# Solar-powered water-quality buoy

**Who needs it, and why**
- Integrators set up water monitoring on one customer's lake or reservoir. They choose the probes for that site and moor the buoy there.
- Two people with hand tools serve it from a small boat.

**What it must do**
- Log turbidity, pH, dissolved oxygen and satellite position, and report by 915 MHz radio.
- Run on an 8 V solar supply, and for ten days without sun.
- Flash at night even if the main supply fails, with two months between battery changes.
- Let a worn probe be changed without opening the dry compartment.
- Let electronics and main batteries come out with hand tools.

**What it must fit**
- Three probes, each up to 20 mm across and 111 mm long, with M12 x 1 plugs to IEC 61076-2-101, coded A, B and D. They take 5 V and return 0.5 to 4.5 V.

**Limits**
- At most 1.2 m across, 1.25 m high and 22 kg.
- It floats upright, with the solar faces at least 50 mm above still water.
- A leaking float must not sink it.
- Electronics protected to IP67.
- Sun warms the panels by 45 K.

**Loads**
- Mooring line: 500 N, level and straight out.
- Someone lifting the buoy by the cover of its dry compartment: 360 N upward.
- Ashore: 150 N down on the light and 100 N down on a solar panel.

**Volume and cost**
- Ten a year.
- 3,000 dollars each for parts and work. Any tooling must be paid back within the first year's ten.

**Design reasoning**

## What decides the hull

The buoy must carry flat panels and a light above water, and probes below, inside 1.2 m by 1.25 m. I budget 17.8 kg, and the built buoy may reach 19.3 kg.

A single upright 4 inch pipe is the simplest float. Its section is 0.0103 m², so 17.8 kg needs 1.7 m of it under water, which is over the height limit. A disc would float well, but it needs a shell. A 10,000-dollar mould shared by ten buoys takes 1,000 of the 3,000 dollars for each.

I choose four level arms of 4 inch PVC pipe in a cross, with a pipe keel below. With the water near the arms' axes, two opposite arms right the buoy with about 1.3 N m per degree. A disc would have to be 0.63 m across to match that.

Up to the arms' axes the buoy displaces about 16 litres. Its waterplane is 0.20 m², so each further kilogram sinks it 5 mm. The waterline lies about 9 mm above the axes at 17.8 kg, and 17 mm at 19.3 kg.

The ballast is a stainless disc of 73 x 35 mm, 1.2 kg, in the foot. Another kilogram there would add only 0.12 N m per degree, so I stop at one disc.

## One milled hub, and pipe for the rest

A stock cross has four mouths in one plane and none for the keel and neck. The hub is therefore milled from one PVC block, 222 mm over its mouths and 126 mm thick, with six solvent-weld sockets. Arm caps and foot are stock fittings. Tubes are sawn, and sleeves, collar and lid are turned. None of these needs a mould.

In each arm's root a flanged cup parts a small dry room from the float. Beyond it a closed-cell foam core fills the bore. A leaking arm can take in only about 0.2 litre, in the gap round the foam and in the cap.

Each cap carries an M8 eye between 30 mm washers. The 500 N pull gives 500/650 = 0.8 MPa under a washer. A blind housing inside the cap holds the nut and stops water that follows the thread.

## Panels out on the arms

One central panel of the same area would be 390 mm square and would cover the hatch. Four panels of 301 x 126 mm, one above each arm, leave it free. Sixteen cells of 0.5 V in series give 8 V.

The cells' ribbons have 0.19 mm of slack. Over a 73 mm pitch and 45 K, a polycarbonate tray would open a gap by about 0.21 mm. Phenolic laminate opens it by 0.06 mm, so the trays are phenolic.

The frames are sawn aluminium angle and flat bar, riveted, each on three printed nylon saddles. With 100 N near a long edge one lower rail takes nearly all of it. On two saddles 230 mm apart that would be 5,750 N mm on 24.9 mm³, or 231 MPa, against a yield of about 170 MPa. The third saddle, at mid-panel, halves the span and brings it to 115 MPa. The cross bar there bears up to 100 N at 33 mm beyond its saddle: 3,300/30 = 110 MPa.

## Probes in a wet cage

A 20 mm bulkhead closes the dry keel, and three tubes hang from it, each ending in a potted M12 socket. Below lies a flooded cage on a 118 x 3 mm thread. Backing out one set screw and turning the cage six times frees it. The probes then unplug while the hull stays shut.

Four slots of 66 x 26 mm stand level with the probe tips, two on each of two neighbouring sides. Silt falls through drains in the cage's floor.

## A lid that seals and lifts

A screwed flange would need a ring of bolts to be handled over water. The lid turns 30 degrees on to four lugs instead. Its 3 mm O-ring is squeezed by 0.45 mm, and ramps under the lugs draw the lid down. An M5 screw locks it, and finds its hole only with the lid fully home. A membrane vent keeps the pressure level.

At 360 N each lug carries 90 N. Its root is at least 15 mm long and 3.5 mm high, which gives 1.7 MPa in shear.

## Electronics beside a radio antenna

Boards and three battery packs stand on two aluminium bars in a cartridge of 3 inch pipe. It hangs by its handle in notches of the neck, and slides in a printed liner that keeps the leads off it.

The radio's stub stands on the cartridge's deck, inside the plastic lid. Metal beside it would detune it, so the bars end 6 mm under an 86 mm aluminium ground plane. The handle, 5.5 mm from the stub, is nylon.

## Light and position

The beacon stands on four aluminium legs and runs on two cells of its own, so no wire reaches it. With 150 N at the lens's rim one leg takes up to three times its share, 112.5 N. A leg 2 mm thick has 8 mm³ and would bend: 112.5 x 26/8 = 366 MPa, against a yield of about 160 MPa. The legs are therefore 4 mm thick: 112.5 x 25/32 = 88 MPa.

The beacon takes the top, so the satellite antenna sits on a printed wedge at the lid's side.

## Leads

Each panel lead enters through a gland on the hub's upper side, coils in the arm's dry room and climbs behind the liner. The probe leads coil in the keel, with enough length for the cartridge's 400 mm lift. Three keyed plugs and one coaxial plug meet the deck. Inside, panels, packs, disconnect and 5 V supply have headers that don't accept one another's plugs.

## Building and serving

Keel tube, neck and arms are welded into the hub and the collar on to the neck, then the upper sleeve and the probe holder follow. Panels go on next, then liner, probes and cage. The cartridge is built on the bench, lowered in and plugged up, and the lid closes it.

For service, the lock screw is backed out five turns, then the lid is turned and lifted. The plugs are pulled off and the cartridge is drawn.

## Check against the brief

**Size and mass.** Width is met at about 1,050 mm with the shackle swung outward, and height at 1,107 mm. The 17.8 kg is an estimate, so mass is to be tested.

**Floating.** The solar faces should stand about 72 mm above water even at 19.3 kg. This and upright floating are to be tested. One leaking float is met by the foam: 0.2 litre adds 2 N, and the arms go under at 62 N.

**Loads.** The 500 N mooring pull is met: the cap's roof, taken as a flat 7.8 mm plate, bends at about 10 MPa, or twice that at the eye's hole, against PVC's 50. So is 360 N on the lid, even on one lug: 360 x 2.4/30.6 = 28 MPa. The 150 N on the light is met, even at the lens's rim, with 88 MPa in one leg. The 100 N on a panel is met by the frame when it acts in the middle, with up to 58 MPa in each rail, but whether the cells survive it is to be tested. Near a long edge one rail takes nearly all of it, up to 115 MPa on its halved span, which is under its yield; the edge is still to be tested.

**Supply.** The 8 V is met at the cells' rated 0.5 V. Warm cells give less, so charging on hot days is to be tested. The packs hold 3 x 3.7 x 6.6 = 73 Wh, about 16 days at an estimated 0.19 W: to be tested. So is the beacon's estimated 75 days on its own cells.

**Service and probes.** The probe interface is met by coded M12 x 1 sockets at 5 V, with 79 mm left below a 111 mm probe; probe change by one set screw and six turns; cartridge removal by one lock screw and four plugs. Lifting up to 19.3 kg aboard, to reach the cage, is to be tried by two people in a small boat.

**Environment and signals.** The ribbons' 0.19 mm of slack takes the 0.06 mm that 45 K opens. Their fatigue under daily heating isn't shown, and needs a cycling test before release. IP67, logging, radio match and satellite reception are to be tested.

**Cost.** Not costed. Stock pipe and fittings, the milled hub and printed small parts serve it at ten a year. No mould has to be paid back, but parts and work must be priced against the 3,000 dollars.

**Still open.**
- A downward pull of 62 to 77 N puts the arms under, so the mooring needs slack. The buyer must say whether the site has room for it.
- Ashore the buoy tips at about 5 degrees on its bare foot, and must then be held or laid down. A shore stand goes with it: a box of 18 mm plywood, 500 mm square and 118 mm high, whose lid grips the foot in a 132 mm hole. A second 18 mm board with such a hole, screwed to the box's floor, keeps the foot's lower end from sliding out. The stand moves tipping to about 18 degrees. At a panel's end, 164 mm outside the box's edge, 100 N tips with 16 N m, and the buoy's weight holds with 44 N m. About the foot's own rim that load leaves 100 x 0.349 - 175 x 0.065 = 24 N m to the two holes, 82 mm apart, or about 290 N on each. The grip is to be tested.
- The satellite antenna leans 62 degrees from level and sees only part of the sky. If reception fails, it needs a flatter wedge.
- The cage has no slot facing the moored arm, so water exchange at the probes needs a test. If it is poor, slots must be cut there too.

The model shows the buoy as it floats, without the shore stand.

design.py (build123d, millimetres) builds the pieces and their assembly, and ends with product, the parts list, where each made piece names the folder of its shop programs. Its other words: bodies: what moves as one, the first standing still; joins: how the copies of a body hold; joints: a tree, each at 0 in the pose drawn; after: joints that move first; holds_by: the pair that keeps a setting, or hand, or load; lifted: off the floor for this move; cables: drawn only; order: each copy with the way it comes from, and how far; show: about six seconds of the product at work; comes_out: pulls right out; slack: loose by nature, but captive; carries: the load of its use; yearly: how many are made in a year; spec: the ratings, loads, sizes and flows of such a product; turn: leaves its place by turning; drives: what moves each axis. Part 1 of 3:

FILE: design.py
"""Solar cross-float buoy that logs turbidity, pH and dissolved oxygen."""

from math import acos, asin, atan2, cos, hypot, radians, sin, sqrt, tan

from build123d import *


# ---- Hull. Heights are from the hub's centre, and an arm lies along +X.
HUB_Z = 820  # the hub's centre above the foot
ARMS = (0, 90, 180, 270)
PIPE_D, PIPE_WALL = 114.3, 6  # 4 inch schedule 40 pipe, at its least wall
PIPE_R = PIPE_D / 2
BORE_R = PIPE_R - PIPE_WALL
PLUG_R = 50.2  # the most that goes into an unmachined bore, which ASTM D1785 lets be 100.6 to 102.5 across
MOUTH_R, SOCKET_R = PIPE_R + 0.23, PIPE_R + 0.02  # ASTM D2466 taper socket for 4 inch pipe, its tight end as the cement leaves it
SLIP_R = PIPE_R + 0.1  # of what slides over the pipe
LEAD = 1  # lead-in of sockets and spigots

HUB_R, HUB_MOUTH, HUB_BLEND = 63, 111, 85
HUB_FLOOR, HUB_LAND = 63, 20  # where the arms and the upright pipes seat
HUB_RECESS = 57  # the upright sockets start here
PORT_D = 36  # lead ways from the arms
GLAND_X, GLAND_LEAN, GLAND_SEAT, GLAND_SEAT_D = 88, 18, 62, 20
GLAND_D, GLAND_PITCH, GLAND_H = 12, 1.5, 22
GLAND_CLEAR = 16  # in arm and dam, under the gland
PIN_D, PIN_L, PIN_OUT, PIN_HOLE, PIN_SOCKET, PIN_LEAD = 3, 16, 5, 3.1, 3.3, 0.5  # the dowel that clocks an arm in the hub
PIN_R = PIPE_R - PIPE_WALL / 2

CAP_R, CAP_MOUTH, CAP_SOCKET, CAP_SKIRT = 62, 398, 50, 53
DOME_SLOPE, DOME_CONE_R, DOME_EDGE = 19, 30, 3
ROOF, ROOF_FLAT_R, ROOF_RIM_R = 6, 25, 50  # inside of the domes
EYE_SEAT_R, EYE_HOLE, ARM_DOME_R = 16, 8.5, 112
DAM_L, DAM_FLANGE, DAM_T, DAM_BORE_R = 63, 4, 6, 46.5
ARM_ROOT, ARM_END = HUB_FLOOR + DAM_FLANGE, CAP_MOUTH + CAP_SOCKET
FOAM_START, FOAM_END = HUB_FLOOR + DAM_L, ARM_END - 10

EYE_D, EYE_BAR, EYE_CENTRE, EYE_SHANK = 14, 6, 16, 25
FENDER_D, FENDER_T = 30, 2
HOUSING_D, HOUSING_H, HOUSING_HOLE, HOUSING_FLOOR = 49, 20, 10, 4
WASHER_POCKET_D, NUT_POCKET, NUT_POCKET_R, NUT_POCKET_Z = 30.4, 13.5, 1.5, 11.5
RUBBER_T, RUBBER_SQUEEZE = 2, 0.3
SHACKLE_D, SHACKLE_W, SHACKLE_L = 5, 10, 46  # bar, and the opening under the pin

NECK_TOP, NECK_STEP, NECK_LAND_R, NECK_TIP_R = 160, 126, 56.9, 54.2
NECK_BORE_R, NECK_BORE_Z = 51.3, 100  # bored true down to here
TOP_MOUTH, TOP_SKIRT = 112, 58
GASKET_R, GASKET_T, GASKET_SQUEEZE = 60.5, 2.5, 0.3  # soft foam that keeps dirt from the O-ring
COLLAR_TOP = TOP_MOUTH - GASKET_T + GASKET_SQUEEZE
TOP_BORE_R, TOP_LEDGE_R, TOP_ROOF = 57.05, 54.7, 10
SEAL_Z, SEAL_GROOVE_D, SEAL_GROOVE_W, SEAL_CORD = 120, 109, 4, 3  # squeezed 15%, and below the bayonet, so that no slot passes over it
LUG_Z, LUG_H, LUG_R, LUG_ARC, LUG_ROOT, LUGS = 134, 5, 56.6, 16, 3, (45, 135, 225, 315)  # bayonet lugs
RAMP_H, RAMP_RISE, RAMP_RUN, RAMP_PAST, RAMP_D = 1.5, 2, 13, 6, 12  # under each lug's leading end: it draws the cap down
BAYONET, BAYONET_SHORT, ENTRY_PLAY = 30, 0.15, 0.5  # degrees: the turn, how far short of a lug its slot's end is centred, and the play at the way in
SLOT_PATH_R, SLOT_D, SLOT_H = 51.8, 10, 5.4
LOCK_D, LOCK_PITCH = 5, 0.8  # the M5 screws that lock cap and cage
LOCK_AT, LOCK_Z, LOCK_L, LOCK_SEAT_R, LOCK_SEAT_D, LOCK_HOLE = 90, 150, 10, 61.5, 14, 5.5
VENT_AT, VENT_D, VENT_PITCH, VENT_L, VENT_SEAT_R, VENT_SEAT_D = 180, 12, 1.5, 6, 61, 20
GROMMET_D, CABLE_D = 6, 3

KEEL_END = -467
SLEEVE_TOP, SLEEVE_SEAM, SLEEVE_END = -412, -525, -630
SLEEVE_R, LOWER_SLEEVE_R = 65, 63.5
RIBS, RIB_H, RIB_GAP, RIB_FLANK_R = [27 + angle for angle in ARMS], 1, 5, 10  # the ribs' flanks run out in the cutter's radius
CAGE_THREAD_D, CAGE_PITCH, CAGE_SPIGOT, CAGE_RELIEF = 118, 3, 27, 4
CAGE_GROOVE_W, CAGE_ROOT_D, CAGE_MOUTH_R = 9, 113, 59.2  # the groove under the thread takes the set screw's tip
CAGE_LOCK_AT, CAGE_LOCK_Z, CAGE_LOCK_L = 135, 5.5, 8
CAGE_SOCKET, FOOT_SOCKET, FOOT_STOP_R = 50, 53, 53
FOOT_TOP = -711
SLEEVE_PORT_Z, SLEEVE_PORTS, WATER_PORT_D = -555, (42, 102, 162), 20
WATER_SLOT_Z, WATER_SLOT_L, WATER_SLOT_W, WATER_SLOT_R = -671, 66, 26, 8
WATER_SLOT_PAIRS, WATER_SLOT_PITCH, WATER_SLOT_DEPTH = (90, 180), 40, 20  # through the wall on two neighbouring sides, so that the current runs past the probes
FLOOR_T, DRAINS, DRAIN_R, DRAIN_D = 12, 8, 44, 14
BALLAST_D, BALLAST_T, BALLAST_TAP, BALLAST_SCREW_L = 73, 35, 20, 30
BULKHEAD_R, BULKHEAD_T, PROBE_R, PROBES = 53.85, 20, 27, (30, 150, 270)
BULKHEAD_BORE_R = 53.9
PROBE_PIPE_D, PROBE_PIPE_BORE = 21.3, 13.9  # 1/2 inch schedule 80 pipe
PROBE_HOLE, PROBE_STEP_D = 19, 18.9  # a tube is turned down to a shoulder that stops on the bulkhead
PROBE_TUBE_TOP, PROBE_TUBE_L = -447, 120
PROBE_THREAD_D, PROBE_TAP = 16, 13  # M16 x 1.5
PROBE_PLUG_D, PROBE_PLUG_L, PROBE_SOCKET_H, PROBE_L = 12, 8, 8, 107  # M12 x 1 sensor connector to IEC 61076-2-101

# ---- Solar panels
PANEL_X, PANEL_L, PANEL_W = 263, 302, 130
RAIL_Z, RAIL_FLAT, RAIL_H, RAIL_T = 81, 18, 8, 1.5
END_FLAT, RAIL_GAP = 12, 0.6
CLIP_X, CLIP_L, CLIP_LEG, CLIP_T = 115, 20, 20, 2
SUPPORTS = (-CLIP_X, 0, CLIP_X)  # along a panel; the middle one halves the rails' span
CROSS_T = 3
RIVET_D, RIVET_HOLE, RIVET_IN, CORNER_IN = 3, 3.1, 9, 5.5
SIDE_SCREW_Z, SMALL_PILOT, SMALL_CLEAR = 4.5, 2.3, 3.2
SADDLE_W, SADDLE_SCREW_Y, BIG_PILOT, BIG_CLEAR = 44, 12, 3.3, 4.5
CUSHION_L, CUSHION_W, CUSHION_T = 100, 12, 4  # two on each rail, between the clips' rivets
BACK_L, BACK_W, BACK_T, BACK_RIM, RECESS, RECESS_R = 301, 126, 4, 4, 1, 3
COVER_T, TAPE_T = 0.25, 0.2
CELL_L, CELL_W, CELL_T, CELL_PITCH, CELL_SHIFT = 63, 108, 0.3, 73, 2
CELLS = [CELL_SHIFT + (k - 1.5) * CELL_PITCH for k in range(4)]
STRIP_Y, STRIP_W, DOT_Y, DOT_D = 19, 3, 11, 3
RIBBON_T, BUS_W, RIBBON_W, STRAP_W = 0.15, 1.5, 2, 3.6
STRAP_X = -CELL_PITCH / 2 + 0.6  # from its cell's middle
TAIL_START, TAIL_END, TAIL_SLOPE = 2.6, 41, 45  # from the strap to past the next cell's rear pad; the step has 0.19 of slack, and a gap opens 0.06 in 45 K
RETURN_Y, RETURN_END_Y, WIRE_HOLE, WIRE_HOLE_IN = -57, -30, 5, 1.5
TERMINAL_X = CELLS[0] + STRAP_X
BOX_Y, BOX_W, BOX_X0, BOX_X1, BOX_X2 = -15, 40, -4, 4, 18  # junction box, from the ribbons' ends
BOX_LOW, BOX_H, BOX_WALL, BOX_FLOOR, BOX_ENTRY = 3.2, 15.5, 1.6, 1, 10.5
BOX_ENTRY_X = (BOX_X1 + BOX_X2) / 2  # the lead leaves by an end wall, so that it goes down between end bar and cross bar with the box
CROSS_Z = RAIL_Z - CLIP_T - CROSS_T
TOP_RAIL_Z = RAIL_Z + RAIL_H + RAIL_GAP
BACK_Z = TOP_RAIL_Z - COVER_T - BACK_T
RECESS_Z = BACK_Z + BACK_T - RECESS
CELL_Z = RECESS_Z + RIBBON_T  # the cells lie on a bed of silicone as thick as the ribbons under them

# ---- Beacon and antenna
LEGS = [20 + angle for angle in ARMS]
LEG_W, LEG_T, LEG_BEND_R, LEG_R, LEG_TOP = 12, 4, 6, 61, 257
LEG_FOOT_R, LEG_BOLT_R, LEG_TIP_R, LEG_SCREW_R = 35, 42, 17, 24
LEG_BOLT_D, LEG_BOLT_L, LEG_TAP = 3, 10, 7  # in blind holes
BEACON_R, BEACON_H, BEACON_FLOOR, BEACON_EDGE = 34, 29.5, 9, 2
BEACON_THREAD_D, BEACON_PITCH, BEACON_SPIGOT, BEACON_BORE_R = 64, 1.5, 13.4, 29.5
BEACON_GROOVE_D, BEACON_GROOVE_W, BEACON_CORD = 62, 2.5, 1.5
LENS_ROOF, LENS_SEAL_R, LENS_SEAL_L = 2.5, 32.15, 4
LENS_GAP = 0.3  # the lens stops on the lamp, and clamps it
REFLECTOR_D, REFLECTOR_T, CUP_D, CUP_TOP_D = 61, 3, 6, 11
LAMPS = [(22, k * 360 / 7) for k in range(7)] + [(8, 30 + k * 120) for k in range(3)]
HOLDER_L, HOLDER_W, HOLDER_H, AAA_D, AAA_L, AAA_Y = 53, 24.6, 13, 10.3, 44.3, 5.8  # Keystone 2468 holder for two AAA cells
HOLDER_PIN_X, HOLDER_PIN_Y, HOLDER_RELIEF_D = -24, 6.35, 3
ANTENNA_AT, ANTENNA_R, ANTENNA_Z, ANTENNA_TILT = 58, 79, 121, 62  # middle of its underside
ANTENNA_L, ANTENNA_W, ANTENNA_T = 40, 34, 12
WEDGE_W, WEDGE_Z0, WEDGE_Z1 = 24, 114, 136

# ---- Cartridge
BODY_D, BODY_WALL, BODY_TOP, BODY_END = 88.9, 5.5, 110, -234  # 3 inch schedule 40 pipe
DISC_R, DISC_FLANGE, DISC_NOSE = 44, 4, 3
DISC_SPIGOT_R, DISC_SPIGOT = 38.1, 10  # for a bore that may be 76.4 to 78.1 across
BASE_SCREWS, DECK_SCREWS, BODY_SCREW_IN, BODY_SCREW_L = (75, 195, 315), (15, 135, 255), 5, 16
M3, M3_CLEAR, M3_HEAD_D = 3, 3.4, 6.8  # for ISO 10642 countersunk screws
WINDOW_W, WINDOW_R, WINDOWS = 64, 8, ((-223, -131), (-123, 78))  # boards come out in front and packs behind
GUIDE_BORE_R, GUIDE_WALL, GUIDE_TOP, GUIDE_END = 45, 1.5, 118, -148  # the liner that parts the leads from the cartridge
GUIDE_HEAD_R, GUIDE_HEAD, GUIDE_FOOT, GUIDE_LIP = 51.2, 14, 5, 0.8
GUIDE_EARS, GUIDE_EAR_ARC, GUIDE_EAR_R, GUIDE_EAR_TOP, GUIDE_SCREW_Z, GUIDE_SCREW_L, GUIDE_PILOT = (0, 180), 14, 46, 148, 140, 8, 2.5
LANE_R, LANE_PITCH, KEEL_LANE = 48.4, 3.4, 327  # the leads lie side by side behind the liner
KEEL_COIL_L, KEEL_COIL_TURNS, KEEL_COIL_Z, KEEL_COIL_PITCH = 580, 2, -395, 30  # what is coiled of a probe's 1.2 m lead, for the cartridge's whole lift
SOCKET_RING, PANEL_SOCKETS, SENSOR_SOCKET, GPS_SOCKET, RADIO_SOCKET = 27, (45, 225), 315, 270, 150  # with finger room at each plug; the handle stands between the two antennas' sockets
SOCKET_PINS = {**dict.fromkeys(PANEL_SOCKETS, 4), SENSOR_SOCKET: 10}
FIT_PITCH, FIT_W, FIT_BELOW, FIT_ABOVE, PLUG_TOP = 3, 6.85, 9, 8, 16  # Molex Micro-Fit 3.0 housings, two rows
FIT_PANEL, FIT_CUT, FIT_BARB, FIT_POCKET_W = 2.5, 1.4, 0.5, 12  # their panel, and how far its cut-out and their snap arms reach beyond a housing's ends
SMA_D, SMA_PITCH, MCX_D, MCX_PITCH, MCX_BORE = 6.35, 0.706, 4.83, 0.794, 3.5  # 1/4-36 SMA and 10-32 MCX bulkhead sockets
SOCKET_COLLAR, SOCKET_TAIL, MCX_PLUG_H = 3, 16, 18
COAX_SOCKETS = ((GPS_SOCKET, MCX_D), (RADIO_SOCKET, SMA_D))
GROUND_R, GROUND_T, GROUND_PLAY, GROUND_MARGIN = 43, 0.6, 0.3, 1  # the radio antenna's ground plane, its play on the bushes, and its room round the sockets' flanges
GPS_COIL_AT, GPS_COIL_OUT, GPS_COIL_R, GPS_COIL_Z, GPS_COIL_TURNS = 285, 26, 19, 162, 4  # the GPS lead's service coil, for the cap's whole lift
SWITCH_HOLE, SWITCH_POCKET, SWITCH_PANEL, SWITCH_LUG = 6.2, 18, 3, 4.5
BAR_X, BAR_W, BAR_T, BAR_BEND_R, BAR_FOOT, BAR_CORNER, BAR_SCREW_Y = 26, 20, 2, 2, 14, 4, 9
BAR_SLOT_W, BAR_PILOT, BAR_CLEAR, STANDOFF_D, STANDOFF_H = 2.5, 2.8, 3.8, 4.2, 8
BAR_SEAT = 8  # the bars end this far up the deck's slots, under the ground plane, so that they don't stand beside the radio antenna
HANDLE_L, HANDLE_GRIP_L, HANDLE_H, HANDLE_EAR, HANDLE_T, HANDLE_EDGE = 108, 84, 14, 6, 3, 0.6
HANDLE_NOTCH_W = 3.4
POST_X, POST_D, POST_TAB_H = 32, 11, 4  # the handle's two posts, whose tabs enter the bars' slots from above
POST_SCREW_Y, POST_SCREW_L, POST_CLEAR, POST_PILOT_L = -6, 25, 4, 13
POST_SCREWS = [(-POST_X, POST_SCREW_Y), (POST_X, POST_SCREW_Y)]
PACK_L, PACK_W, PACK_T, PACK_CORNER, PACKS, TIE_Z = 69, 54, 18, 5, (-178, -80, -5), 16
PAD_T, BAG_Z, BAG_L, TIE_W, TIE_T = 2, 60, 30, 4.8, 1.2
PACK_BACK = BAR_T / 2 + PAD_T + PACK_T
DECK_TOP, DECK_UNDER = BODY_TOP + DISC_FLANGE, BODY_TOP - DISC_SPIGOT
GROUND_TOP = DECK_TOP + GROUND_T
BASE_TOP = BODY_END + DISC_SPIGOT
HANDLE_TOP = NECK_TOP
HANDLE_Y = BAR_T / 2 + HANDLE_T / 2
BAR_TOP = DECK_UNDER + BAR_SEAT

# ---- Boards: lengths, places, and the places of their headers
BOARD_W, BOARD_T, BOARD_R, BOARD_HOLE, BOARD_HOLE_IN = 60, 1.6, 2, 3.2, 4
POWER_L, POWER_Z, CONTROL_L, CONTROL_Z = 86, -177, 88, -76
PROBE_BOARD_L, PROBE_BOARD_Z = 30, (52, 19, -14)
BEACON_BOARD_D = 61
XH_PITCH, XH_W, XH_H = 2.5, 5.8, 10  # JST XH header with its plug
PH_PITCH, PH_W, PH_H = 2, 4.5, 8  # JST PH, for the packs alone
VH_PITCH, VH_HOLE, VH_L, VH_W, VH_H = 3.96, 1.7, 7.9, 8.5, 16.5  # JST VH, for the disconnect alone
POWER_PANELS = [(-22, 26 - 10 * k) for k in range(4)]
POWER_PACKS = [(-13 + 13 * k, 37) for k in range(3)]
POWER_SWITCH, POWER_OUT = (21, 25), (22, -22)
SWITCH_PINS = [(POWER_SWITCH[0] + side * VH_PITCH / 2, POWER_SWITCH[1]) for side in (-1, 1)]
CONTROL_BUS = [(-14.5 + 14.5 * k, 38) for k in range(3)]
CONTROL_IN, CONTROL_GPS, CONTROL_RADIO = (14, -38), (23, 26), (23, -22)
PROBE_IN, PROBE_BUS = (-17, 9.5), (20, -9.5)
BOARD_Y = BAR_T / 2 - STANDOFF_H
POWER_HOLES = [(x, y) for x in (-BAR_X, BAR_X) for y in (-POWER_L / 2 + BOARD_HOLE_IN, POWER_L / 2 - BOARD_HOLE_IN)]
CONTROL_HOLES = [(x, y) for x in (-BAR_X, BAR_X) for y in (-CONTROL_L / 2 + BOARD_HOLE_IN, CONTROL_L / 2 - BOARD_HOLE_IN)]
PROBE_BOARD_HOLES = [(-BAR_X, 0), (BAR_X, 0)]
STANDOFF_Z = sorted({POWER_Z + y for _, y in POWER_HOLES} | {CONTROL_Z + y for _, y in CONTROL_HOLES} | set(PROBE_BOARD_Z))

ON_FLOOR = (Align.CENTER, Align.CENTER, Align.MIN)
HANGING = (Align.CENTER, Align.CENTER, Align.MAX)
SLOPE = radians(DOME_SLOPE)
DOME_R = DOME_CONE_R / sin(SLOPE)


def polar(r, angle, z=0):
    return (r * cos(radians(angle)), r * sin(radians(angle)), z)


def radial(r, angle, z):
    """A plane on a round wall, looking outward."""
    return Plane(origin=polar(r, angle, z), x_dir=(0, 0, 1), z_dir=polar(1, angle))


def section(points, plane=Plane.XZ):
    """A closed outline. A point with a third number is reached by an arc of that radius, anticlockwise if positive."""
    with BuildSketch(plane) as sketch:
        with BuildLine():
            for a, b in zip(points, points[1:] + points[:1]):
                if len(b) == 3:
                    RadiusArc(a[:2], b[:2], -b[2])
                else:
                    Line(a[:2], b)
        make_face()
    return sketch.sketch


def cone_z(skirt, r):
    """Height of a dome's conical band at radius r."""
    return skirt + (CAP_R - r) * tan(SLOPE)


def dome(skirt, flat_r):
    """Outside of a cap from its mouth: skirt, rounded edge, conical band and crown."""
    edge = DOME_EDGE * tan((radians(90) - SLOPE) / 2)
    crown = cone_z(skirt, DOME_CONE_R) - DOME_R * cos(SLOPE) + sqrt(DOME_R**2 - flat_r**2)
    return [(CAP_R - 0.5, 0), (CAP_R, 0.5), (CAP_R, skirt - edge), (CAP_R - edge * cos(SLOPE), skirt + edge * sin(SLOPE), DOME_EDGE),
            (DOME_CONE_R, cone_z(skirt, DOME_CONE_R)), (flat_r, crown, DOME_R)]


def round_dome(skirt, flat_r):
    """Outside of a cap from its mouth: skirt, rounded edge, and a spherical end up to a flat seat."""
    lean = asin((CAP_R - DOME_EDGE) / (ARM_DOME_R - DOME_EDGE))
    centre = skirt - (ARM_DOME_R - DOME_EDGE) * cos(lean)
    return [(CAP_R - 0.5, 0), (CAP_R, 0.5), (CAP_R, skirt), (ARM_DOME_R * sin(lean), centre + ARM_DOME_R * cos(lean), DOME_EDGE),
            (flat_r, centre + sqrt(ARM_DOME_R**2 - flat_r**2), ARM_DOME_R)]


def roof(skirt, thickness, bore_r, depth):
    """Inside of a cap from the end of its socket: shoulder and the underside of the dome."""
    under = skirt - thickness / cos(SLOPE)
    return [(bore_r, depth), (ROOF_RIM_R, depth), (ROOF_RIM_R, cone_z(under, ROOF_RIM_R)), (ROOF_FLAT_R, cone_z(under, ROOF_FLAT_R))]


def ring(outside, inside):
    """The section of a turned piece from its two profiles, both listed upward."""
    return section(outside + inside[::-1])


# ---- Profiles of the turned pieces, as (radius, height)
ARM_CAP_OUT = round_dome(CAP_SKIRT, EYE_SEAT_R)
ARM_CAP_IN = [(MOUTH_R + LEAD, 0), (MOUTH_R, LEAD)] + roof(CAP_SKIRT + 3, ROOF, SOCKET_R, CAP_SOCKET)
ARM_CAP_H, ARM_CAP_ROOF = ARM_CAP_OUT[-1][1], ARM_CAP_IN[-1][1]
DAM_OUT = [(PIPE_R - LEAD, 0), (PIPE_R, LEAD), (PIPE_R, DAM_FLANGE), (PLUG_R, DAM_FLANGE), (PLUG_R, DAM_L - 2 * LEAD), (PLUG_R - 2 * LEAD, DAM_L)]
DAM_IN = [(DAM_BORE_R, 0), (DAM_BORE_R, DAM_L - DAM_T)]
TOP_CAP_OUT, LEDGE_Z = dome(TOP_SKIRT, GROMMET_D), NECK_STEP + 1 - TOP_MOUTH
TOP_CAP_IN = ([(TOP_BORE_R + LEAD, 0), (TOP_BORE_R, 3 * LEAD), (TOP_BORE_R, LEDGE_Z), (TOP_LEDGE_R + 0.5, LEDGE_Z), (TOP_LEDGE_R, LEDGE_Z + 0.5)]
              + roof(TOP_SKIRT, TOP_ROOF, TOP_LEDGE_R, NECK_TOP - TOP_MOUTH + 0.5))
TOP_CAP_H, TOP_CAP_ROOF = TOP_CAP_OUT[-1][1], TOP_CAP_IN[-1][1]
NECK_L, COLLAR_L = NECK_TOP - HUB_LAND, COLLAR_TOP - HUB_R
NECK_OUT = [(r, z - HUB_LAND) for r, z in ((PIPE_R - LEAD, HUB_LAND), (PIPE_R, HUB_LAND + LEAD), (PIPE_R, COLLAR_TOP), (NECK_LAND_R, COLLAR_TOP + 0.5), (NECK_LAND_R, NECK_STEP),
                                           (NECK_TIP_R, NECK_STEP), (NECK_TIP_R, NECK_TOP - 0.5), (NECK_TIP_R - 0.5, NECK_TOP))]
NECK_IN = [(r, z - HUB_LAND) for r, z in ((BORE_R, HUB_LAND), (BORE_R, NECK_BORE_Z - LEAD), (NECK_BORE_R, NECK_BORE_Z), (NECK_BORE_R, NECK_TOP - LEAD), (NECK_BORE_R + LEAD, NECK_TOP))]
COLLAR_OUT = [(CAP_R - 0.5, 0), (CAP_R, 0.5), (CAP_R, COLLAR_L - 0.5), (CAP_R - 0.5, COLLAR_L)]
COLLAR_IN = [(SLIP_R + LEAD, 0), (SLIP_R, LEAD), (SLIP_R, COLLAR_L)]
UPPER_L, LOWER_L, FOOT_L = SLEEVE_TOP - SLEEVE_SEAM, SLEEVE_SEAM - SLEEVE_END, HUB_Z + FOOT_TOP
KEEL_SEAT, RELIEF_END = KEEL_END - SLEEVE_SEAM, CAGE_SPIGOT + CAGE_RELIEF
BULKHEAD_SEAT = RELIEF_END + BULKHEAD_T
PROBE_SHOULDER = SLEEVE_SEAM + RELIEF_END - PROBE_TUBE_TOP + PROBE_TUBE_L
PROBE_TUBE_OUT = [(PROBE_PIPE_D / 2, 0), (PROBE_PIPE_D / 2, PROBE_SHOULDER), (PROBE_STEP_D / 2, PROBE_SHOULDER), (PROBE_STEP_D / 2, PROBE_TUBE_L - 0.5), (PROBE_STEP_D / 2 - 0.5, PROBE_TUBE_L)]
BULKHEAD_OUT = [(BULKHEAD_R - 0.5, 0), (BULKHEAD_R, 0.5), (BULKHEAD_R, BULKHEAD_T - 0.5), (BULKHEAD_R - 0.5, BULKHEAD_T)]
CAGE_R, CAGE_ROOT_R, RIB_R = CAGE_THREAD_D / 2, CAGE_ROOT_D / 2, LOWER_SLEEVE_R + RIB_H
UPPER_OUT = [(SLEEVE_R - 0.5, 0), (SLEEVE_R, 0.5), (SLEEVE_R, UPPER_L - LEAD), (SLEEVE_R - LEAD, UPPER_L)]
UPPER_IN = [(CAGE_MOUTH_R + LEAD, 0), (CAGE_MOUTH_R, LEAD), (CAGE_MOUTH_R, CAGE_GROOVE_W), (CAGE_R, CAGE_GROOVE_W), (CAGE_R, CAGE_SPIGOT), (CAGE_R + 0.5, CAGE_SPIGOT),
            (CAGE_R + 0.5, RELIEF_END), (BULKHEAD_BORE_R + LEAD, RELIEF_END), (BULKHEAD_BORE_R, RELIEF_END + LEAD), (BULKHEAD_BORE_R, BULKHEAD_SEAT),
            (BORE_R, BULKHEAD_SEAT), (BORE_R, KEEL_SEAT), (SOCKET_R, KEEL_SEAT), (MOUTH_R, UPPER_L - LEAD), (MOUTH_R + LEAD, UPPER_L)]
LOWER_OUT = [(RIB_R - 2, 0), (RIB_R, 2), (RIB_R, LOWER_L), (CAGE_ROOT_R, LOWER_L), (CAGE_ROOT_R, LOWER_L + CAGE_GROOVE_W),
             (CAGE_R, LOWER_L + CAGE_GROOVE_W), (CAGE_R, LOWER_L + CAGE_SPIGOT - 2), (CAGE_R - 2, LOWER_L + CAGE_SPIGOT)]
LOWER_IN = [(MOUTH_R + LEAD, 0), (MOUTH_R, LEAD), (SOCKET_R, CAGE_SOCKET), (BORE_R, CAGE_SOCKET), (BORE_R, LOWER_L + CAGE_SPIGOT)]
FOOT_OUT = [(SLEEVE_R - 2, 0), (SLEEVE_R, 2, 2), (SLEEVE_R, FOOT_L - LEAD), (SLEEVE_R - LEAD, FOOT_L)]
FOOT_HALF = [(MOUTH_R + LEAD, 0), (MOUTH_R, LEAD), (SOCKET_R, FOOT_SOCKET), (FOOT_STOP_R, FOOT_SOCKET)]
FOOT_IN = FOOT_HALF + [(r, FOOT_L - z) for r, z in FOOT_HALF[::-1]]
LOWER_TUBE_TOP, LOWER_TUBE_END = SLEEVE_END + CAGE_SOCKET, FOOT_TOP - FOOT_SOCKET
BEACON_TOP, LENS_H = BEACON_FLOOR + BEACON_SPIGOT, BEACON_H - BEACON_FLOOR - LENS_GAP
BEACON_THREAD_R, LENS_BORE_R = BEACON_THREAD_D / 2, BEACON_THREAD_D / 2 - 0.8
BEACON_OUT = [(BEACON_R - LEAD, 0), (BEACON_R, LEAD), (BEACON_R, BEACON_FLOOR), (BEACON_GROOVE_D / 2, BEACON_FLOOR), (BEACON_GROOVE_D / 2, BEACON_FLOOR + BEACON_GROOVE_W),
              (BEACON_THREAD_R, BEACON_FLOOR + BEACON_GROOVE_W), (BEACON_THREAD_R, BEACON_TOP - LEAD), (BEACON_THREAD_R - LEAD, BEACON_TOP)]
BEACON_IN = [(0, 0), (0, BEACON_FLOOR), (BEACON_BORE_R, BEACON_FLOOR), (BEACON_BORE_R, BEACON_TOP)]
LENS_THREAD_END, LENS_RELIEF_END = BEACON_SPIGOT - 1.5, BEACON_SPIGOT + 1
LENS_OUT = [(BEACON_R, 0), (BEACON_R, LENS_H - BEACON_EDGE), (BEACON_R - BEACON_EDGE, LENS_H, BEACON_EDGE)]
LENS_IN = [(LENS_SEAL_R + 0.3, 0), (LENS_SEAL_R, 0.6), (LENS_SEAL_R, LENS_SEAL_L), (BEACON_THREAD_R, LENS_SEAL_L), (BEACON_THREAD_R, LENS_THREAD_END), (LENS_SEAL_R, LENS_THREAD_END),
           (LENS_SEAL_R, LENS_RELIEF_END), (LENS_BORE_R, LENS_RELIEF_END), (LENS_BORE_R, LENS_H - LENS_ROOF), (0, LENS_H - LENS_ROOF), (0, LENS_H)]

GLAND_WAY = (0, sin(radians(GLAND_LEAN)), cos(radians(GLAND_LEAN)))
GLAND_PLANE = Plane(origin=(GLAND_X, GLAND_SEAT * GLAND_WAY[1], GLAND_SEAT * GLAND_WAY[2]), x_dir=(1, 0, 0), z_dir=GLAND_WAY)
SADDLE_SCREWS = [(PANEL_X + x, y) for x in SUPPORTS for y in (-SADDLE_SCREW_Y, SADDLE_SCREW_Y)]
DOME_WAY = (sin(SLOPE), 0, cos(SLOPE))
LEG_PLANE = Plane(origin=(LEG_BOLT_R, 0, cone_z(TOP_SKIRT, LEG_BOLT_R)), x_dir=(0, 1, 0), z_dir=DOME_WAY)
DAM_GLAND_AT, DAM_PIN_AT = 180 - GLAND_LEAN, 270
LOCK_PLANE, VENT_PLANE = radial(LOCK_SEAT_R, LOCK_AT, LOCK_Z - TOP_MOUTH), radial(VENT_SEAT_R, VENT_AT, LOCK_Z - TOP_MOUTH)
HOLDER_PINS = [(HOLDER_PIN_X, -HOLDER_PIN_Y), (HOLDER_PIN_X, HOLDER_PIN_Y)]


# ---- Hull
def make_hub():
    """Six-way fitting: four elbows joined round a flat-topped middle, with six sockets."""
    with BuildPart() as hub:
        with BuildSketch():
            Rectangle(2 * HUB_BLEND, 2 * HUB_BLEND)
        extrude(amount=HUB_R, both=True)
        with BuildSketch(Plane.XZ.offset(-HUB_BLEND), mode=Mode.PRIVATE) as blend:
            with Locations((HUB_BLEND / 2, 0)):
                Rectangle(HUB_BLEND, 2 * HUB_R)
            Circle(HUB_R, mode=Mode.SUBTRACT)
        corner = revolve(blend.sketch, Axis((HUB_BLEND, HUB_BLEND, 0), (0, 0, 1)), 90, mode=Mode.PRIVATE)
        with PolarLocations(0, 4):
            add(corner, mode=Mode.SUBTRACT)
        for angle in ARMS:
            with BuildSketch(radial(HUB_BLEND, angle, 0)):
                Circle(HUB_R)
            extrude(amount=HUB_MOUTH - HUB_BLEND)
        arm_socket = section([(0, 0), (PORT_D / 2, 0), (PORT_D / 2, HUB_FLOOR), (SOCKET_R, HUB_FLOOR), (MOUTH_R, HUB_MOUTH - LEAD), (MOUTH_R + LEAD, HUB_MOUTH), (0, HUB_MOUTH)], Plane.ZX)
        with PolarLocations(0, 4):
            add(revolve(arm_socket, Axis.X, mode=Mode.PRIVATE), mode=Mode.SUBTRACT)
        upper = [(BORE_R, HUB_LAND), (SOCKET_R, HUB_LAND), (MOUTH_R, HUB_RECESS - LEAD), (MOUTH_R + LEAD, HUB_RECESS), (MOUTH_R + LEAD, HUB_R + 1), (0, HUB_R + 1)]
        revolve(section(upper + [(r, -z) for r, z in upper[::-1]]), Axis.Z, mode=Mode.SUBTRACT)
        for angle in ARMS:
            with Locations(Rot(0, 0, angle) * GLAND_PLANE.location):
                Cylinder(GLAND_SEAT_D / 2, 5, align=ON_FLOOR, mode=Mode.SUBTRACT)
                Hole(GLAND_D / 2, 12)
            with Locations(Rot(0, 0, angle) * Pos(HUB_FLOOR, -PIN_R, 0) * Rot(0, 90, 0)):
                CounterSinkHole(PIN_SOCKET / 2, PIN_SOCKET / 2 + PIN_LEAD, PIN_OUT + 1, counter_sink_angle=90)
    return hub.part


def make_arm():
    with BuildPart() as arm:
        with BuildSketch(Plane.YZ.offset(ARM_ROOT)):
            Circle(PIPE_R)
            Circle(BORE_R, mode=Mode.SUBTRACT)
        extrude(amount=ARM_END - ARM_ROOT)
        with Locations(GLAND_PLANE):
            Hole(GLAND_CLEAR / 2, 20)
        with Locations(Plane(origin=(ARM_ROOT, -PIN_R, 0), z_dir=(-1, 0, 0))):
            Hole(PIN_HOLE / 2, PIN_L - PIN_OUT - DAM_FLANGE)
        with Locations(*[(x, y, PIPE_R) for x, y in SADDLE_SCREWS]):
            Hole(BIG_PILOT / 2, 12)
    return arm.part


def make_arm_cap():  # a stock moulding; the hole for the eye is drilled at fitting
    with BuildPart() as cap:
        revolve(ring(ARM_CAP_OUT, ARM_CAP_IN + [(0, ARM_CAP_ROOF), (0, ARM_CAP_H)]), Axis.Z)
        Hole(EYE_HOLE / 2)
    return cap.part


def make_nut_housing():
    """Welded over the eye's hole inside a cap: it keeps the nut from turning and the sea out of the float."""
    with BuildPart() as housing:
        Cylinder(HOUSING_D / 2, HOUSING_H, align=HANGING)
        Hole(WASHER_POCKET_D / 2, FENDER_T)
        with BuildSketch() as pocket:
            RegularPolygon(NUT_POCKET / 2, 6, major_radius=False)
            fillet(pocket.vertices(), NUT_POCKET_R)
        extrude(amount=-NUT_POCKET_Z, mode=Mode.SUBTRACT)
        Hole(HOUSING_HOLE / 2, HOUSING_H - HOUSING_FLOOR)
    return housing.part


def make_foam_dam():
    """A flanged cup in the arm's root: it parts the foamed float from the dry room where the panel's lead is coiled."""
    with BuildPart() as dam:
        revolve(ring(DAM_OUT, DAM_IN + [(0, DAM_L - DAM_T), (0, DAM_L)]), Axis.Z)
        with Locations(radial(PLUG_R, DAM_GLAND_AT, GLAND_X - HUB_FLOOR)):
            Hole(GLAND_CLEAR / 2, 10)
        with Locations(polar(PIN_R, DAM_PIN_AT, DAM_FLANGE)):
            Hole(PIN_HOLE / 2)
    return dam.part


def make_foam_core():
    with BuildPart() as core:
        Cylinder(PLUG_R, FOAM_END - FOAM_START, align=ON_FLOOR)
    return core.part


def seal_groove(root_d, z):
    with BuildSketch(Plane.XZ) as groove:
        with Locations((root_d / 2, z)):
            Rectangle(PIPE_WALL, SEAL_GROOVE_W, align=(Align.MIN, Align.CENTER))
    return groove.sketch


def lug_ring():
    """The neck's tip with its four lugs, whose ends match the ends of the cap's slots."""
    with BuildSketch() as lugs:
        Circle(NECK_TIP_R)
        for angle in LUGS:
            SlotArc(Edge.make_circle(SLOT_PATH_R, start_angle=angle - LUG_ARC / 2, end_angle=angle + LUG_ARC / 2), 2 * (LUG_R - SLOT_PATH_R))
        fillet([v for v in lugs.vertices() if abs(hypot(v.X, v.Y) - NECK_TIP_R) < 0.01 and abs(v.Y) > 1], LUG_ROOT)
    return lugs.sketch


RAMP_X, RAMP_TOP = NECK_TIP_R + 0.1 + RAMP_D / 2, LUG_Z + RAMP_H - HUB_LAND
RAMP_PATH = [(RAMP_X, RAMP_PAST - RAMP_RUN, RAMP_TOP - RAMP_RISE), (RAMP_X, RAMP_PAST, RAMP_TOP)]
RAMPS = [angle + LUG_ARC / 2 for angle in LUGS]


def lug_ramp():
    """What a disc takes from under a lug as it climbs along a tangent to the neck."""
    with BuildPart() as ramp:
        for x, y, z in RAMP_PATH:
            with BuildSketch(Plane.XY.offset(z)):
                with Locations((x, (y + RAMP_PAST + 1) / 2)):
                    SlotCenterToCenter(RAMP_PAST + 1 - y, RAMP_D, rotation=90)
        loft(ruled=True)
    return ramp.part


def make_neck():
    ramp = lug_ramp()
    with BuildPart() as neck:
        revolve(ring(NECK_OUT, [(0, 0), (0, NECK_L)]), Axis.Z)
        extrude(Pos(0, 0, LUG_Z - HUB_LAND) * lug_ring(), amount=LUG_H)
        with Locations(*[Rot(0, 0, angle) for angle in RAMPS]):
            add(ramp, mode=Mode.SUBTRACT)
        revolve(ring(NECK_IN, [(0, 0), (0, NECK_L)]), Axis.Z, mode=Mode.SUBTRACT)
        revolve(seal_groove(SEAL_GROOVE_D, SEAL_Z - HUB_LAND), Axis.Z, mode=Mode.SUBTRACT)
        with Locations((0, HANDLE_Y, NECK_L)):
            Box(2 * PIPE_D, HANDLE_NOTCH_W, HANDLE_EAR, align=HANGING, mode=Mode.SUBTRACT)
        with Locations(radial(NECK_TIP_R, LOCK_AT, LOCK_Z - HUB_LAND)):
            Hole(LOCK_HOLE / 2, PIPE_WALL)
        with Locations(*[radial(NECK_TIP_R, angle, GUIDE_SCREW_Z - HUB_LAND) for angle in GUIDE_EARS]):
            CounterSinkHole(M3_CLEAR / 2, M3_HEAD_D / 2, PIPE_WALL, counter_sink_angle=90)
    return neck.part


def make_collar():
    with BuildPart() as collar:
        revolve(ring(COLLAR_OUT, COLLAR_IN), Axis.Z)
    return collar.part


def make_cap_gasket():
    with BuildPart() as gasket:
        Cylinder(GASKET_R, GASKET_T, align=ON_FLOOR)
        Hole(SLIP_R)
    return gasket.part


def bayonet_slot(angle):
    """Where the way in of a lug's slot starts and ends, and where its track ends."""
    return angle - BAYONET - LUG_ARC / 2 - ENTRY_PLAY, angle - BAYONET + LUG_ARC / 2 + ENTRY_PLAY, angle + LUG_ARC / 2 - BAYONET_SHORT


def make_top_cap():
    with BuildPart() as cap:
        revolve(ring(TOP_CAP_OUT, TOP_CAP_IN + [(0, TOP_CAP_ROOF), (0, TOP_CAP_H)]), Axis.Z)
        Hole(GROMMET_D / 2)
        with Locations(*[Rot(0, 0, angle) * LEG_PLANE.location for angle in LEGS]):
            Hole(LEG_BOLT_D / 2, LEG_TAP)
        for seat, seat_d, d in ((LOCK_PLANE, LOCK_SEAT_D, LOCK_D), (VENT_PLANE, VENT_SEAT_D, VENT_D)):
            with Locations(seat):
                Cylinder(seat_d / 2, 2, align=ON_FLOOR, mode=Mode.SUBTRACT)
                Hole(d / 2, 10)
        track = LUG_Z - TOP_MOUTH
        for start, entry_end, end in map(bayonet_slot, LUGS):  # blind bayonet slots
            for z, high, last in ((0, track, entry_end), (track, SLOT_H, end)):
                with BuildSketch(Plane.XY.offset(z)):
                    SlotArc(Edge.make_circle(SLOT_PATH_R, start_angle=start, end_angle=last), SLOT_D)
                extrude(amount=high, mode=Mode.SUBTRACT)
    return cap.part


def pipe(length):
    with BuildPart() as tube:
        Cylinder(PIPE_R, length, align=ON_FLOOR)
        Hole(BORE_R)
    return tube.part


def make_keel_tube():
    return pipe(-HUB_LAND - KEEL_END)


def make_upper_sleeve():
    with BuildPart() as sleeve:
        revolve(ring(UPPER_OUT, UPPER_IN), Axis.Z)
        with Locations(radial(SLEEVE_R, CAGE_LOCK_AT, CAGE_LOCK_Z)):
            Hole(LOCK_D / 2, 10)
    return sleeve.part


def make_lower_sleeve():
    with BuildPart() as sleeve:
        revolve(ring(LOWER_OUT, LOWER_IN), Axis.Z)
        with BuildSketch():
            for angle in RIBS:
                SlotArc(Edge.make_circle(LOWER_SLEEVE_R + RIB_FLANK_R, start_angle=angle + RIB_GAP, end_angle=angle + 90 - RIB_GAP), 2 * RIB_FLANK_R)
        extrude(amount=LOWER_L, mode=Mode.SUBTRACT)
        with Locations(*[radial(LOWER_SLEEVE_R, angle, SLEEVE_PORT_Z - SLEEVE_END) for angle in SLEEVE_PORTS]):
            Hole(WATER_PORT_D / 2, 20)
    return sleeve.part


def make_lower_tube():
    with BuildPart() as tube:
        add(pipe(LOWER_TUBE_TOP - LOWER_TUBE_END))
        with BuildSketch(*[radial(PIPE_R, angle, WATER_SLOT_Z - LOWER_TUBE_END) for angle in WATER_SLOT_PAIRS]):
            with GridLocations(0, WATER_SLOT_PITCH, 1, 2):
                RectangleRounded(WATER_SLOT_L, WATER_SLOT_W, WATER_SLOT_R)
        extrude(amount=-WATER_SLOT_DEPTH, mode=Mode.SUBTRACT)
    return tube.part


def make_foot():
    """A stock coupling, open below."""
    with BuildPart() as foot:
        revolve(ring(FOOT_OUT, FOOT_IN), Axis.Z)
    return foot.part


def make_cage_floor():
    """It carries the ballast under it, and lets silt fall through."""
    with BuildPart() as floor:
        Cylinder(PIPE_R, FLOOR_T, align=ON_FLOOR)
        chamfer(floor.edges().filter_by(GeomType.CIRCLE).sort_by(Axis.Z)[-1], LEAD)
        Hole(EYE_HOLE / 2)
        with PolarLocations(DRAIN_R, DRAINS):
            Hole(DRAIN_D / 2)
    return floor.part


def make_ballast():
    with BuildPart() as ballast:
        Cylinder(BALLAST_D / 2, BALLAST_T, align=ON_FLOOR)
        chamfer(ballast.edges().filter_by(GeomType.CIRCLE), LEAD)
        with Locations((0, 0, BALLAST_T)):
            Hole(8 / 2, BALLAST_TAP)
    return ballast.part


def make_bulkhead():
    """The probe holder's disc, welded against its shoulder in the upper sleeve."""
    with BuildPart() as disc:
        revolve(ring(BULKHEAD_OUT, [(0, 0), (0, BULKHEAD_T)]), Axis.Z)
        with Locations(*[Plane(origin=polar(PROBE_R, angle), z_dir=(0, 0, -1)) for angle in PROBES]):
            CounterSinkHole(PROBE_HOLE / 2, PROBE_HOLE / 2 + 0.5, counter_sink_angle=90)
    return disc.part


def make_probe_tube():
    with BuildPart() as tube:
        revolve(ring(PROBE_TUBE_OUT, [(PROBE_PIPE_BORE / 2, 0), (PROBE_PIPE_BORE / 2, PROBE_TUBE_L)]), Axis.Z)
        Hole(PROBE_THREAD_D / 2, PROBE_TAP)
    return tube.part


# ---- Panel frames
def angle_bar(length, flat, high, wall):
    """Aluminium angle along X with its heel on the axis."""
    with BuildPart() as bar:
        extrude(section([(0, 0), (flat, 0), (flat, wall), (wall, wall), (wall, high), (0, high)], Plane.YZ), amount=length / 2, both=True)
    return bar.part


LOWER_RAIL_HOLES = [(x, RIVET_IN) for x in (CORNER_IN - PANEL_L / 2, *SUPPORTS, PANEL_L / 2 - CORNER_IN)]
END_BAR_HOLES = [(side * (PANEL_W / 2 - RIVET_IN), RAIL_T + CORNER_IN) for side in (-1, 1)]
CLIP_SCREW_Z = CLIP_T + RAIL_H + RAIL_GAP + SIDE_SCREW_Z


def make_lower_rail():
    with BuildPart() as rail:
        add(angle_bar(PANEL_L, RAIL_FLAT, RAIL_H, RAIL_T))
        with Locations(*LOWER_RAIL_HOLES):
            Hole(RIVET_HOLE / 2)
    return rail.part


def make_top_rail():
    with BuildPart() as rail:
        add(angle_bar(PANEL_L, RAIL_FLAT, RAIL_H, RAIL_T))
        with Locations(Plane.XZ):
            with Locations(*[(x, SIDE_SCREW_Z) for x in SUPPORTS]):
                Hole(SMALL_PILOT / 2, 2 * RAIL_T)
    return rail.part


def make_end_bar():
    with BuildPart() as bar:
        add(angle_bar(PANEL_W, END_FLAT, RAIL_H, RAIL_T))
        with Locations(*END_BAR_HOLES):
            Hole(RIVET_HOLE / 2)
    return bar.part

def make_clip():
    with BuildPart() as clip:
        add(angle_bar(CLIP_L, CLIP_LEG, CLIP_LEG, CLIP_T))
        with Locations((0, CLIP_T + RIVET_IN)):
            Hole(RIVET_HOLE / 2)
        with Locations(Plane.XZ):
            with Locations((0, CLIP_SCREW_Z)):
                Hole(SMALL_CLEAR / 2, 2 * CLIP_T)
    return clip.part


def make_cross_bar():
    with BuildPart() as bar:
        Box(CLIP_L, PANEL_W + 2 * CLIP_T, CROSS_T, align=ON_FLOOR)
        with GridLocations(0, PANEL_W - 2 * RIVET_IN, 1, 2):
            Hole(RIVET_HOLE / 2)
        with GridLocations(0, 2 * SADDLE_SCREW_Y, 1, 2):
            Hole(BIG_CLEAR / 2)
    return bar.part


def make_saddle():
    with BuildPart() as saddle:
        with BuildSketch(Plane.YZ):
            with Locations((0, CROSS_Z)):
                Rectangle(SADDLE_W, 30, align=(Align.CENTER, Align.MAX))
            Circle(PIPE_R, mode=Mode.SUBTRACT)
        extrude(amount=CLIP_L / 2, both=True)
        with Locations((0, -SADDLE_SCREW_Y, CROSS_Z), (0, SADDLE_SCREW_Y, CROSS_Z)):
            Hole(BIG_CLEAR / 2 + 0.1, 30)
    return saddle.part


def make_cushion():
    with BuildPart() as strip:
        Box(CUSHION_L, CUSHION_W, CUSHION_T, align=ON_FLOOR)
    return strip.part


# ---- Solar strings. For the backing, z = 0 is the floor of its recess; for the ribbons, the back of the cells.
RETURN_PATH = [(CELLS[-1], STRIP_Y), (CELLS[-1], RETURN_Y), (TERMINAL_X, RETURN_Y), (TERMINAL_X, RETURN_END_Y + 3)]
WIRE_HOLES = [(TERMINAL_X + WIRE_HOLE_IN, y) for y in (0, RETURN_END_Y)]


def make_backing():
    with BuildPart() as backing:
        with Locations((0, 0, RECESS)):
            Box(BACK_L, BACK_W, BACK_T, align=HANGING)
        with BuildSketch():
            RectangleRounded(BACK_L - 2 * BACK_RIM, BACK_W - 2 * BACK_RIM, RECESS_R)
        extrude(amount=RECESS, mode=Mode.SUBTRACT)
        with Locations(*WIRE_HOLES):
            Hole(WIRE_HOLE / 2)
    return backing.part


def comb():
    """What lies on a cell's front: the busbar, two fingers and the strap in the gap."""
    with BuildSketch(Plane.XY.offset(CELL_T)) as sketch:
        Rectangle(BUS_W, CELL_W - 2)
        with Locations((STRAP_X / 2, -STRIP_Y), (STRAP_X / 2, STRIP_Y)):
            Rectangle(-STRAP_X, RIBBON_W)
        with Locations((STRAP_X, 0)):
            Rectangle(STRAP_W, 2 * STRIP_Y + RIBBON_W)
    return sketch.sketch


TAIL_DROP = CELL_T + RIBBON_T
TAIL_RUN = TAIL_DROP / tan(radians(TAIL_SLOPE))


def make_end_ribbon():
    with BuildPart() as ribbon:
        extrude(comb(), amount=RIBBON_T)
    return ribbon.part


def make_cell_ribbon():
    """A comb with two tails that step down to the back of the next cell."""
    start, heel = STRAP_X - TAIL_START, RIBBON_T * tan(radians(TAIL_SLOPE / 2))
    under = [(STRAP_X, CELL_T), (start, CELL_T), (start - TAIL_RUN, -RIBBON_T), (STRAP_X - TAIL_END, -RIBBON_T)]
    over = [(STRAP_X - TAIL_END, 0), (start - TAIL_RUN - heel, 0), (start - heel, TAIL_DROP), (STRAP_X, TAIL_DROP)]
    with BuildPart() as ribbon:
        extrude(comb(), amount=RIBBON_T)
        for y in (-STRIP_Y, STRIP_Y):
            extrude(section(under + over, Plane.XZ.offset(y)), amount=RIBBON_W / 2, both=True)
    return ribbon.part


def return_outline():
    (x1, y0), (_, y1), (x0, _), (_, y2) = RETURN_PATH
    h = RIBBON_W / 2
    return [(x1 + h, y0), (x1 - h, y0), (x1 - h, y1 + h), (x0 + h, y1 + h), (x0 + h, y2), (x0 - h, y2), (x0 - h, y1 - h), (x1 + h, y1 - h)]


def make_return_ribbon():
    with BuildPart() as ribbon:
        extrude(section(return_outline(), Plane.XY), amount=RIBBON_T, dir=(0, 0, -1))
    return ribbon.part


TAPE_L, TAPE_W = BACK_L - 2 * BACK_RIM - 1, BACK_W - 2 * BACK_RIM - 1
SIDE_WINDOW = CELL_W / 2 - STRIP_Y - STRIP_W / 2
TAPE_WINDOWS = [(x, y, w) for x in CELLS for y, w in ((-(CELL_W - SIDE_WINDOW) / 2, SIDE_WINDOW), (0, 2 * STRIP_Y - STRIP_W), ((CELL_W - SIDE_WINDOW) / 2, SIDE_WINDOW))]
TAPE_DOTS = [(x + STRAP_X, y) for x in CELLS for y in (-DOT_Y, DOT_Y)]


def make_tape_grid():
    with BuildPart() as tape:
        with BuildSketch():
            RectangleRounded(TAPE_L, TAPE_W, RECESS_R)
            for x, y, w in TAPE_WINDOWS:
                with Locations((x, y)):
                    Rectangle(CELL_L - 1, w, mode=Mode.SUBTRACT)
            with Locations(*TAPE_DOTS):
                Circle(DOT_D / 2, mode=Mode.SUBTRACT)
        extrude(amount=TAPE_T)
    return tape.part


def make_junction_box():
    """A stepped tray under the backing, potted with silicone once the lead's cores are soldered to the ribbons."""
    steps = lambda wall, floor: [(BOX_X0 + wall, 0), (BOX_X0 + wall, floor - BOX_LOW), (BOX_X1 + wall, floor - BOX_LOW), (BOX_X1 + wall, wall - BOX_H),
                                 (BOX_X2 - wall, wall - BOX_H), (BOX_X2 - wall, 0)]
    with BuildPart() as box:
        extrude(section(steps(0, 0)), amount=BOX_W / 2, both=True)
        extrude(section(steps(BOX_WALL, BOX_FLOOR)), amount=BOX_W / 2 - BOX_WALL, both=True, mode=Mode.SUBTRACT)
        with Locations(Plane.XZ.offset(BOX_W / 2)):
            with Locations((BOX_ENTRY_X, -BOX_ENTRY)):
                Hole(CABLE_D / 2 + 0.1, 2 * BOX_WALL)
    return box.part


def make_panel_cover():
    with BuildPart() as cover:
        Box(BACK_L, BACK_W, COVER_T, align=ON_FLOOR)
    return cover.part


# ---- Beacon and antenna
LEG_H = LEG_TOP - TOP_MOUTH


def leg_path():
    """Inside face of a leg, in the cap's coordinates: the foot's tip, two corners and the top's tip."""
    lift = LEG_T / cos(SLOPE)
    tip = (LEG_FOOT_R + LEG_T * sin(SLOPE), cone_z(TOP_SKIRT, LEG_FOOT_R) + LEG_T * cos(SLOPE))
    return [tip, (LEG_R - LEG_T, cone_z(TOP_SKIRT, LEG_R - LEG_T) + lift), (LEG_R - LEG_T, LEG_H - LEG_T), (LEG_TIP_R, LEG_H - LEG_T)]


def make_beacon_leg():
    outside = [(LEG_TIP_R, LEG_H), (LEG_R, LEG_H), (LEG_R, cone_z(TOP_SKIRT, LEG_R)), (LEG_FOOT_R, cone_z(TOP_SKIRT, LEG_FOOT_R))]
    with BuildPart() as leg:
        extrude(section(leg_path() + outside), amount=LEG_W / 2, both=True)
        for r, radius in ((LEG_R - LEG_T, LEG_BEND_R), (LEG_R, LEG_BEND_R + LEG_T)):
            fillet([e for e in leg.edges().filter_by(Axis.Y) if abs(e.center().X - r) < 0.01], radius)
        with Locations(LEG_PLANE):
            Hole(SMALL_CLEAR / 2, LEG_T + 1)
        with Locations((LEG_SCREW_R, 0, LEG_H)):
            Hole(SMALL_CLEAR / 2, LEG_T + 1)
    return leg.part


def make_beacon_base():
    with BuildPart() as base:
        revolve(ring(BEACON_OUT, BEACON_IN), Axis.Z)
        with PolarLocations(LEG_SCREW_R, 4):
            Hole(LEG_BOLT_D / 2, LEG_TAP)
    return base.part


def make_beacon_lens():
    with BuildPart() as lens:
        revolve(ring(LENS_OUT, LENS_IN), Axis.Z)
    return lens.part


def make_reflector():
    with BuildPart() as plate:
        Cylinder(REFLECTOR_D / 2, REFLECTOR_T, align=ON_FLOOR)
        with Locations(*[polar(r, angle, REFLECTOR_T) for r, angle in LAMPS]):
            CounterSinkHole(CUP_D / 2, CUP_TOP_D / 2, counter_sink_angle=90)
        with Locations(*HOLDER_PINS):  # room for the holder's solder joints
            Hole(HOLDER_RELIEF_D / 2)
    return plate.part


def make_antenna_wedge():
    slant = lambda z: ANTENNA_R + (ANTENNA_Z - z) / tan(radians(ANTENNA_TILT))
    with BuildPart() as wedge:
        extrude(section([(CAP_R - 5, WEDGE_Z0), (slant(WEDGE_Z0), WEDGE_Z0), (slant(WEDGE_Z1), WEDGE_Z1), (CAP_R - 5, WEDGE_Z1)]), amount=WEDGE_W / 2, both=True)
        Hole(CAP_R, 2 * WEDGE_Z1)
    return wedge.part


# ---- Cartridge
BODY_L = BODY_TOP - BODY_END
DISC_H = DISC_FLANGE + DISC_SPIGOT
DISC_TAP, BASE_HOLE_D = 11.5, 20
BODY_SCREWS = [(angle, BODY_SCREW_IN) for angle in BASE_SCREWS] + [(angle, BODY_L - BODY_SCREW_IN) for angle in DECK_SCREWS]


def make_lead_guide():
    """A liner with a funnel. The cartridge runs inside it and the leads outside, in notches that their plugs can't pass."""
    wall_r, lip_r = GUIDE_BORE_R + GUIDE_WALL, GUIDE_HEAD_R - GUIDE_LIP
    head = lambda r, top: [(GUIDE_HEAD_R, GUIDE_TOP - GUIDE_HEAD), (GUIDE_HEAD_R, top), (lip_r, top), (r, top - lip_r + r)]
    foot = [(GUIDE_BORE_R + LEAD, GUIDE_END), (PLUG_R - 2, GUIDE_END), (PLUG_R, GUIDE_END + 2), (PLUG_R, GUIDE_END + GUIDE_FOOT), (wall_r, GUIDE_END + GUIDE_FOOT)]
    notches = [(angle, 2, GUIDE_TOP - GUIDE_HEAD) for angle in PANEL_SOCKETS] + [(SENSOR_SOCKET, 3, GUIDE_TOP - GUIDE_HEAD), (KEEL_LANE, 3, GUIDE_END)]
    notches += [(angle, 2, GUIDE_END) for angle in ARMS]  # the foot passes the panels' leads on its way down
    with BuildPart() as guide:
        revolve(section(foot + [(wall_r, GUIDE_TOP - GUIDE_HEAD)] + head(GUIDE_BORE_R, GUIDE_TOP) + [(GUIDE_BORE_R, GUIDE_END + LEAD)]), Axis.Z)
        for angle in GUIDE_EARS:
            ear = section(head(GUIDE_EAR_R, GUIDE_EAR_TOP) + [(GUIDE_EAR_R, GUIDE_TOP - GUIDE_HEAD)], Plane.XZ.rotated((0, 0, angle - GUIDE_EAR_ARC / 2)))
            revolve(ear, Axis.Z, GUIDE_EAR_ARC)
            with Locations(radial(GUIDE_HEAD_R, angle, GUIDE_SCREW_Z)):
                Hole(GUIDE_PILOT / 2, GUIDE_SCREW_L)
        for angle, leads, z in notches:
            with Locations(radial(wall_r + 0.1, angle, z)):
                Box(GUIDE_HEAD, leads * LANE_PITCH, PIPE_WALL, align=(Align.MIN, Align.CENTER, Align.MIN), mode=Mode.SUBTRACT)
    return guide.part


def make_cartridge_body():
    with BuildPart() as body:
        Cylinder(BODY_D / 2, BODY_L, align=ON_FLOOR)
        Hole(BODY_D / 2 - BODY_WALL)
        for angle, z in BODY_SCREWS:
            with Locations(radial(BODY_D / 2, angle, z)):
                CounterSinkHole(M3_CLEAR / 2, M3_HEAD_D / 2, BODY_WALL + 1, counter_sink_angle=90)
        with BuildSketch(Plane.XZ):
            for z0, z1 in WINDOWS:
                with Locations((0, (z0 + z1) / 2 - BODY_END)):
                    RectangleRounded(WINDOW_W, z1 - z0, WINDOW_R)
        extrude(amount=BODY_D, both=True, mode=Mode.SUBTRACT)
    return body.part


def disc(up, nose, screws):
    """An end of the cartridge: a flange at z = 0, no wider than the body, with a spigot that points up or down."""
    edge = [(DISC_R - nose, -up * DISC_FLANGE), (DISC_R, up * (nose - DISC_FLANGE))] if nose else [(DISC_R, -up * DISC_FLANGE)]
    with BuildPart() as end:
        revolve(section([(0, -up * DISC_FLANGE), *edge, (DISC_R, 0), (DISC_SPIGOT_R, 0), (DISC_SPIGOT_R, up * (DISC_SPIGOT - 0.5)),
                         (DISC_SPIGOT_R - 0.5, up * DISC_SPIGOT), (0, up * DISC_SPIGOT)]), Axis.Z)
        with Locations(*[radial(DISC_SPIGOT_R, angle, up * BODY_SCREW_IN) for angle in screws]):
            Hole(M3 / 2, DISC_TAP)
    return end.part


def fit_length(pins):
    return FIT_W + FIT_PITCH * (pins / 2 - 2)


def fit_flange(pins):
    return fit_length(pins) + 2 * (FIT_CUT + FIT_BARB + 1)


def fit_cut_out(pins):
    """Width, length and corner radius of a socket's hole in the deck."""
    return FIT_W + 0.25, fit_length(pins) + 2 * FIT_CUT, 1
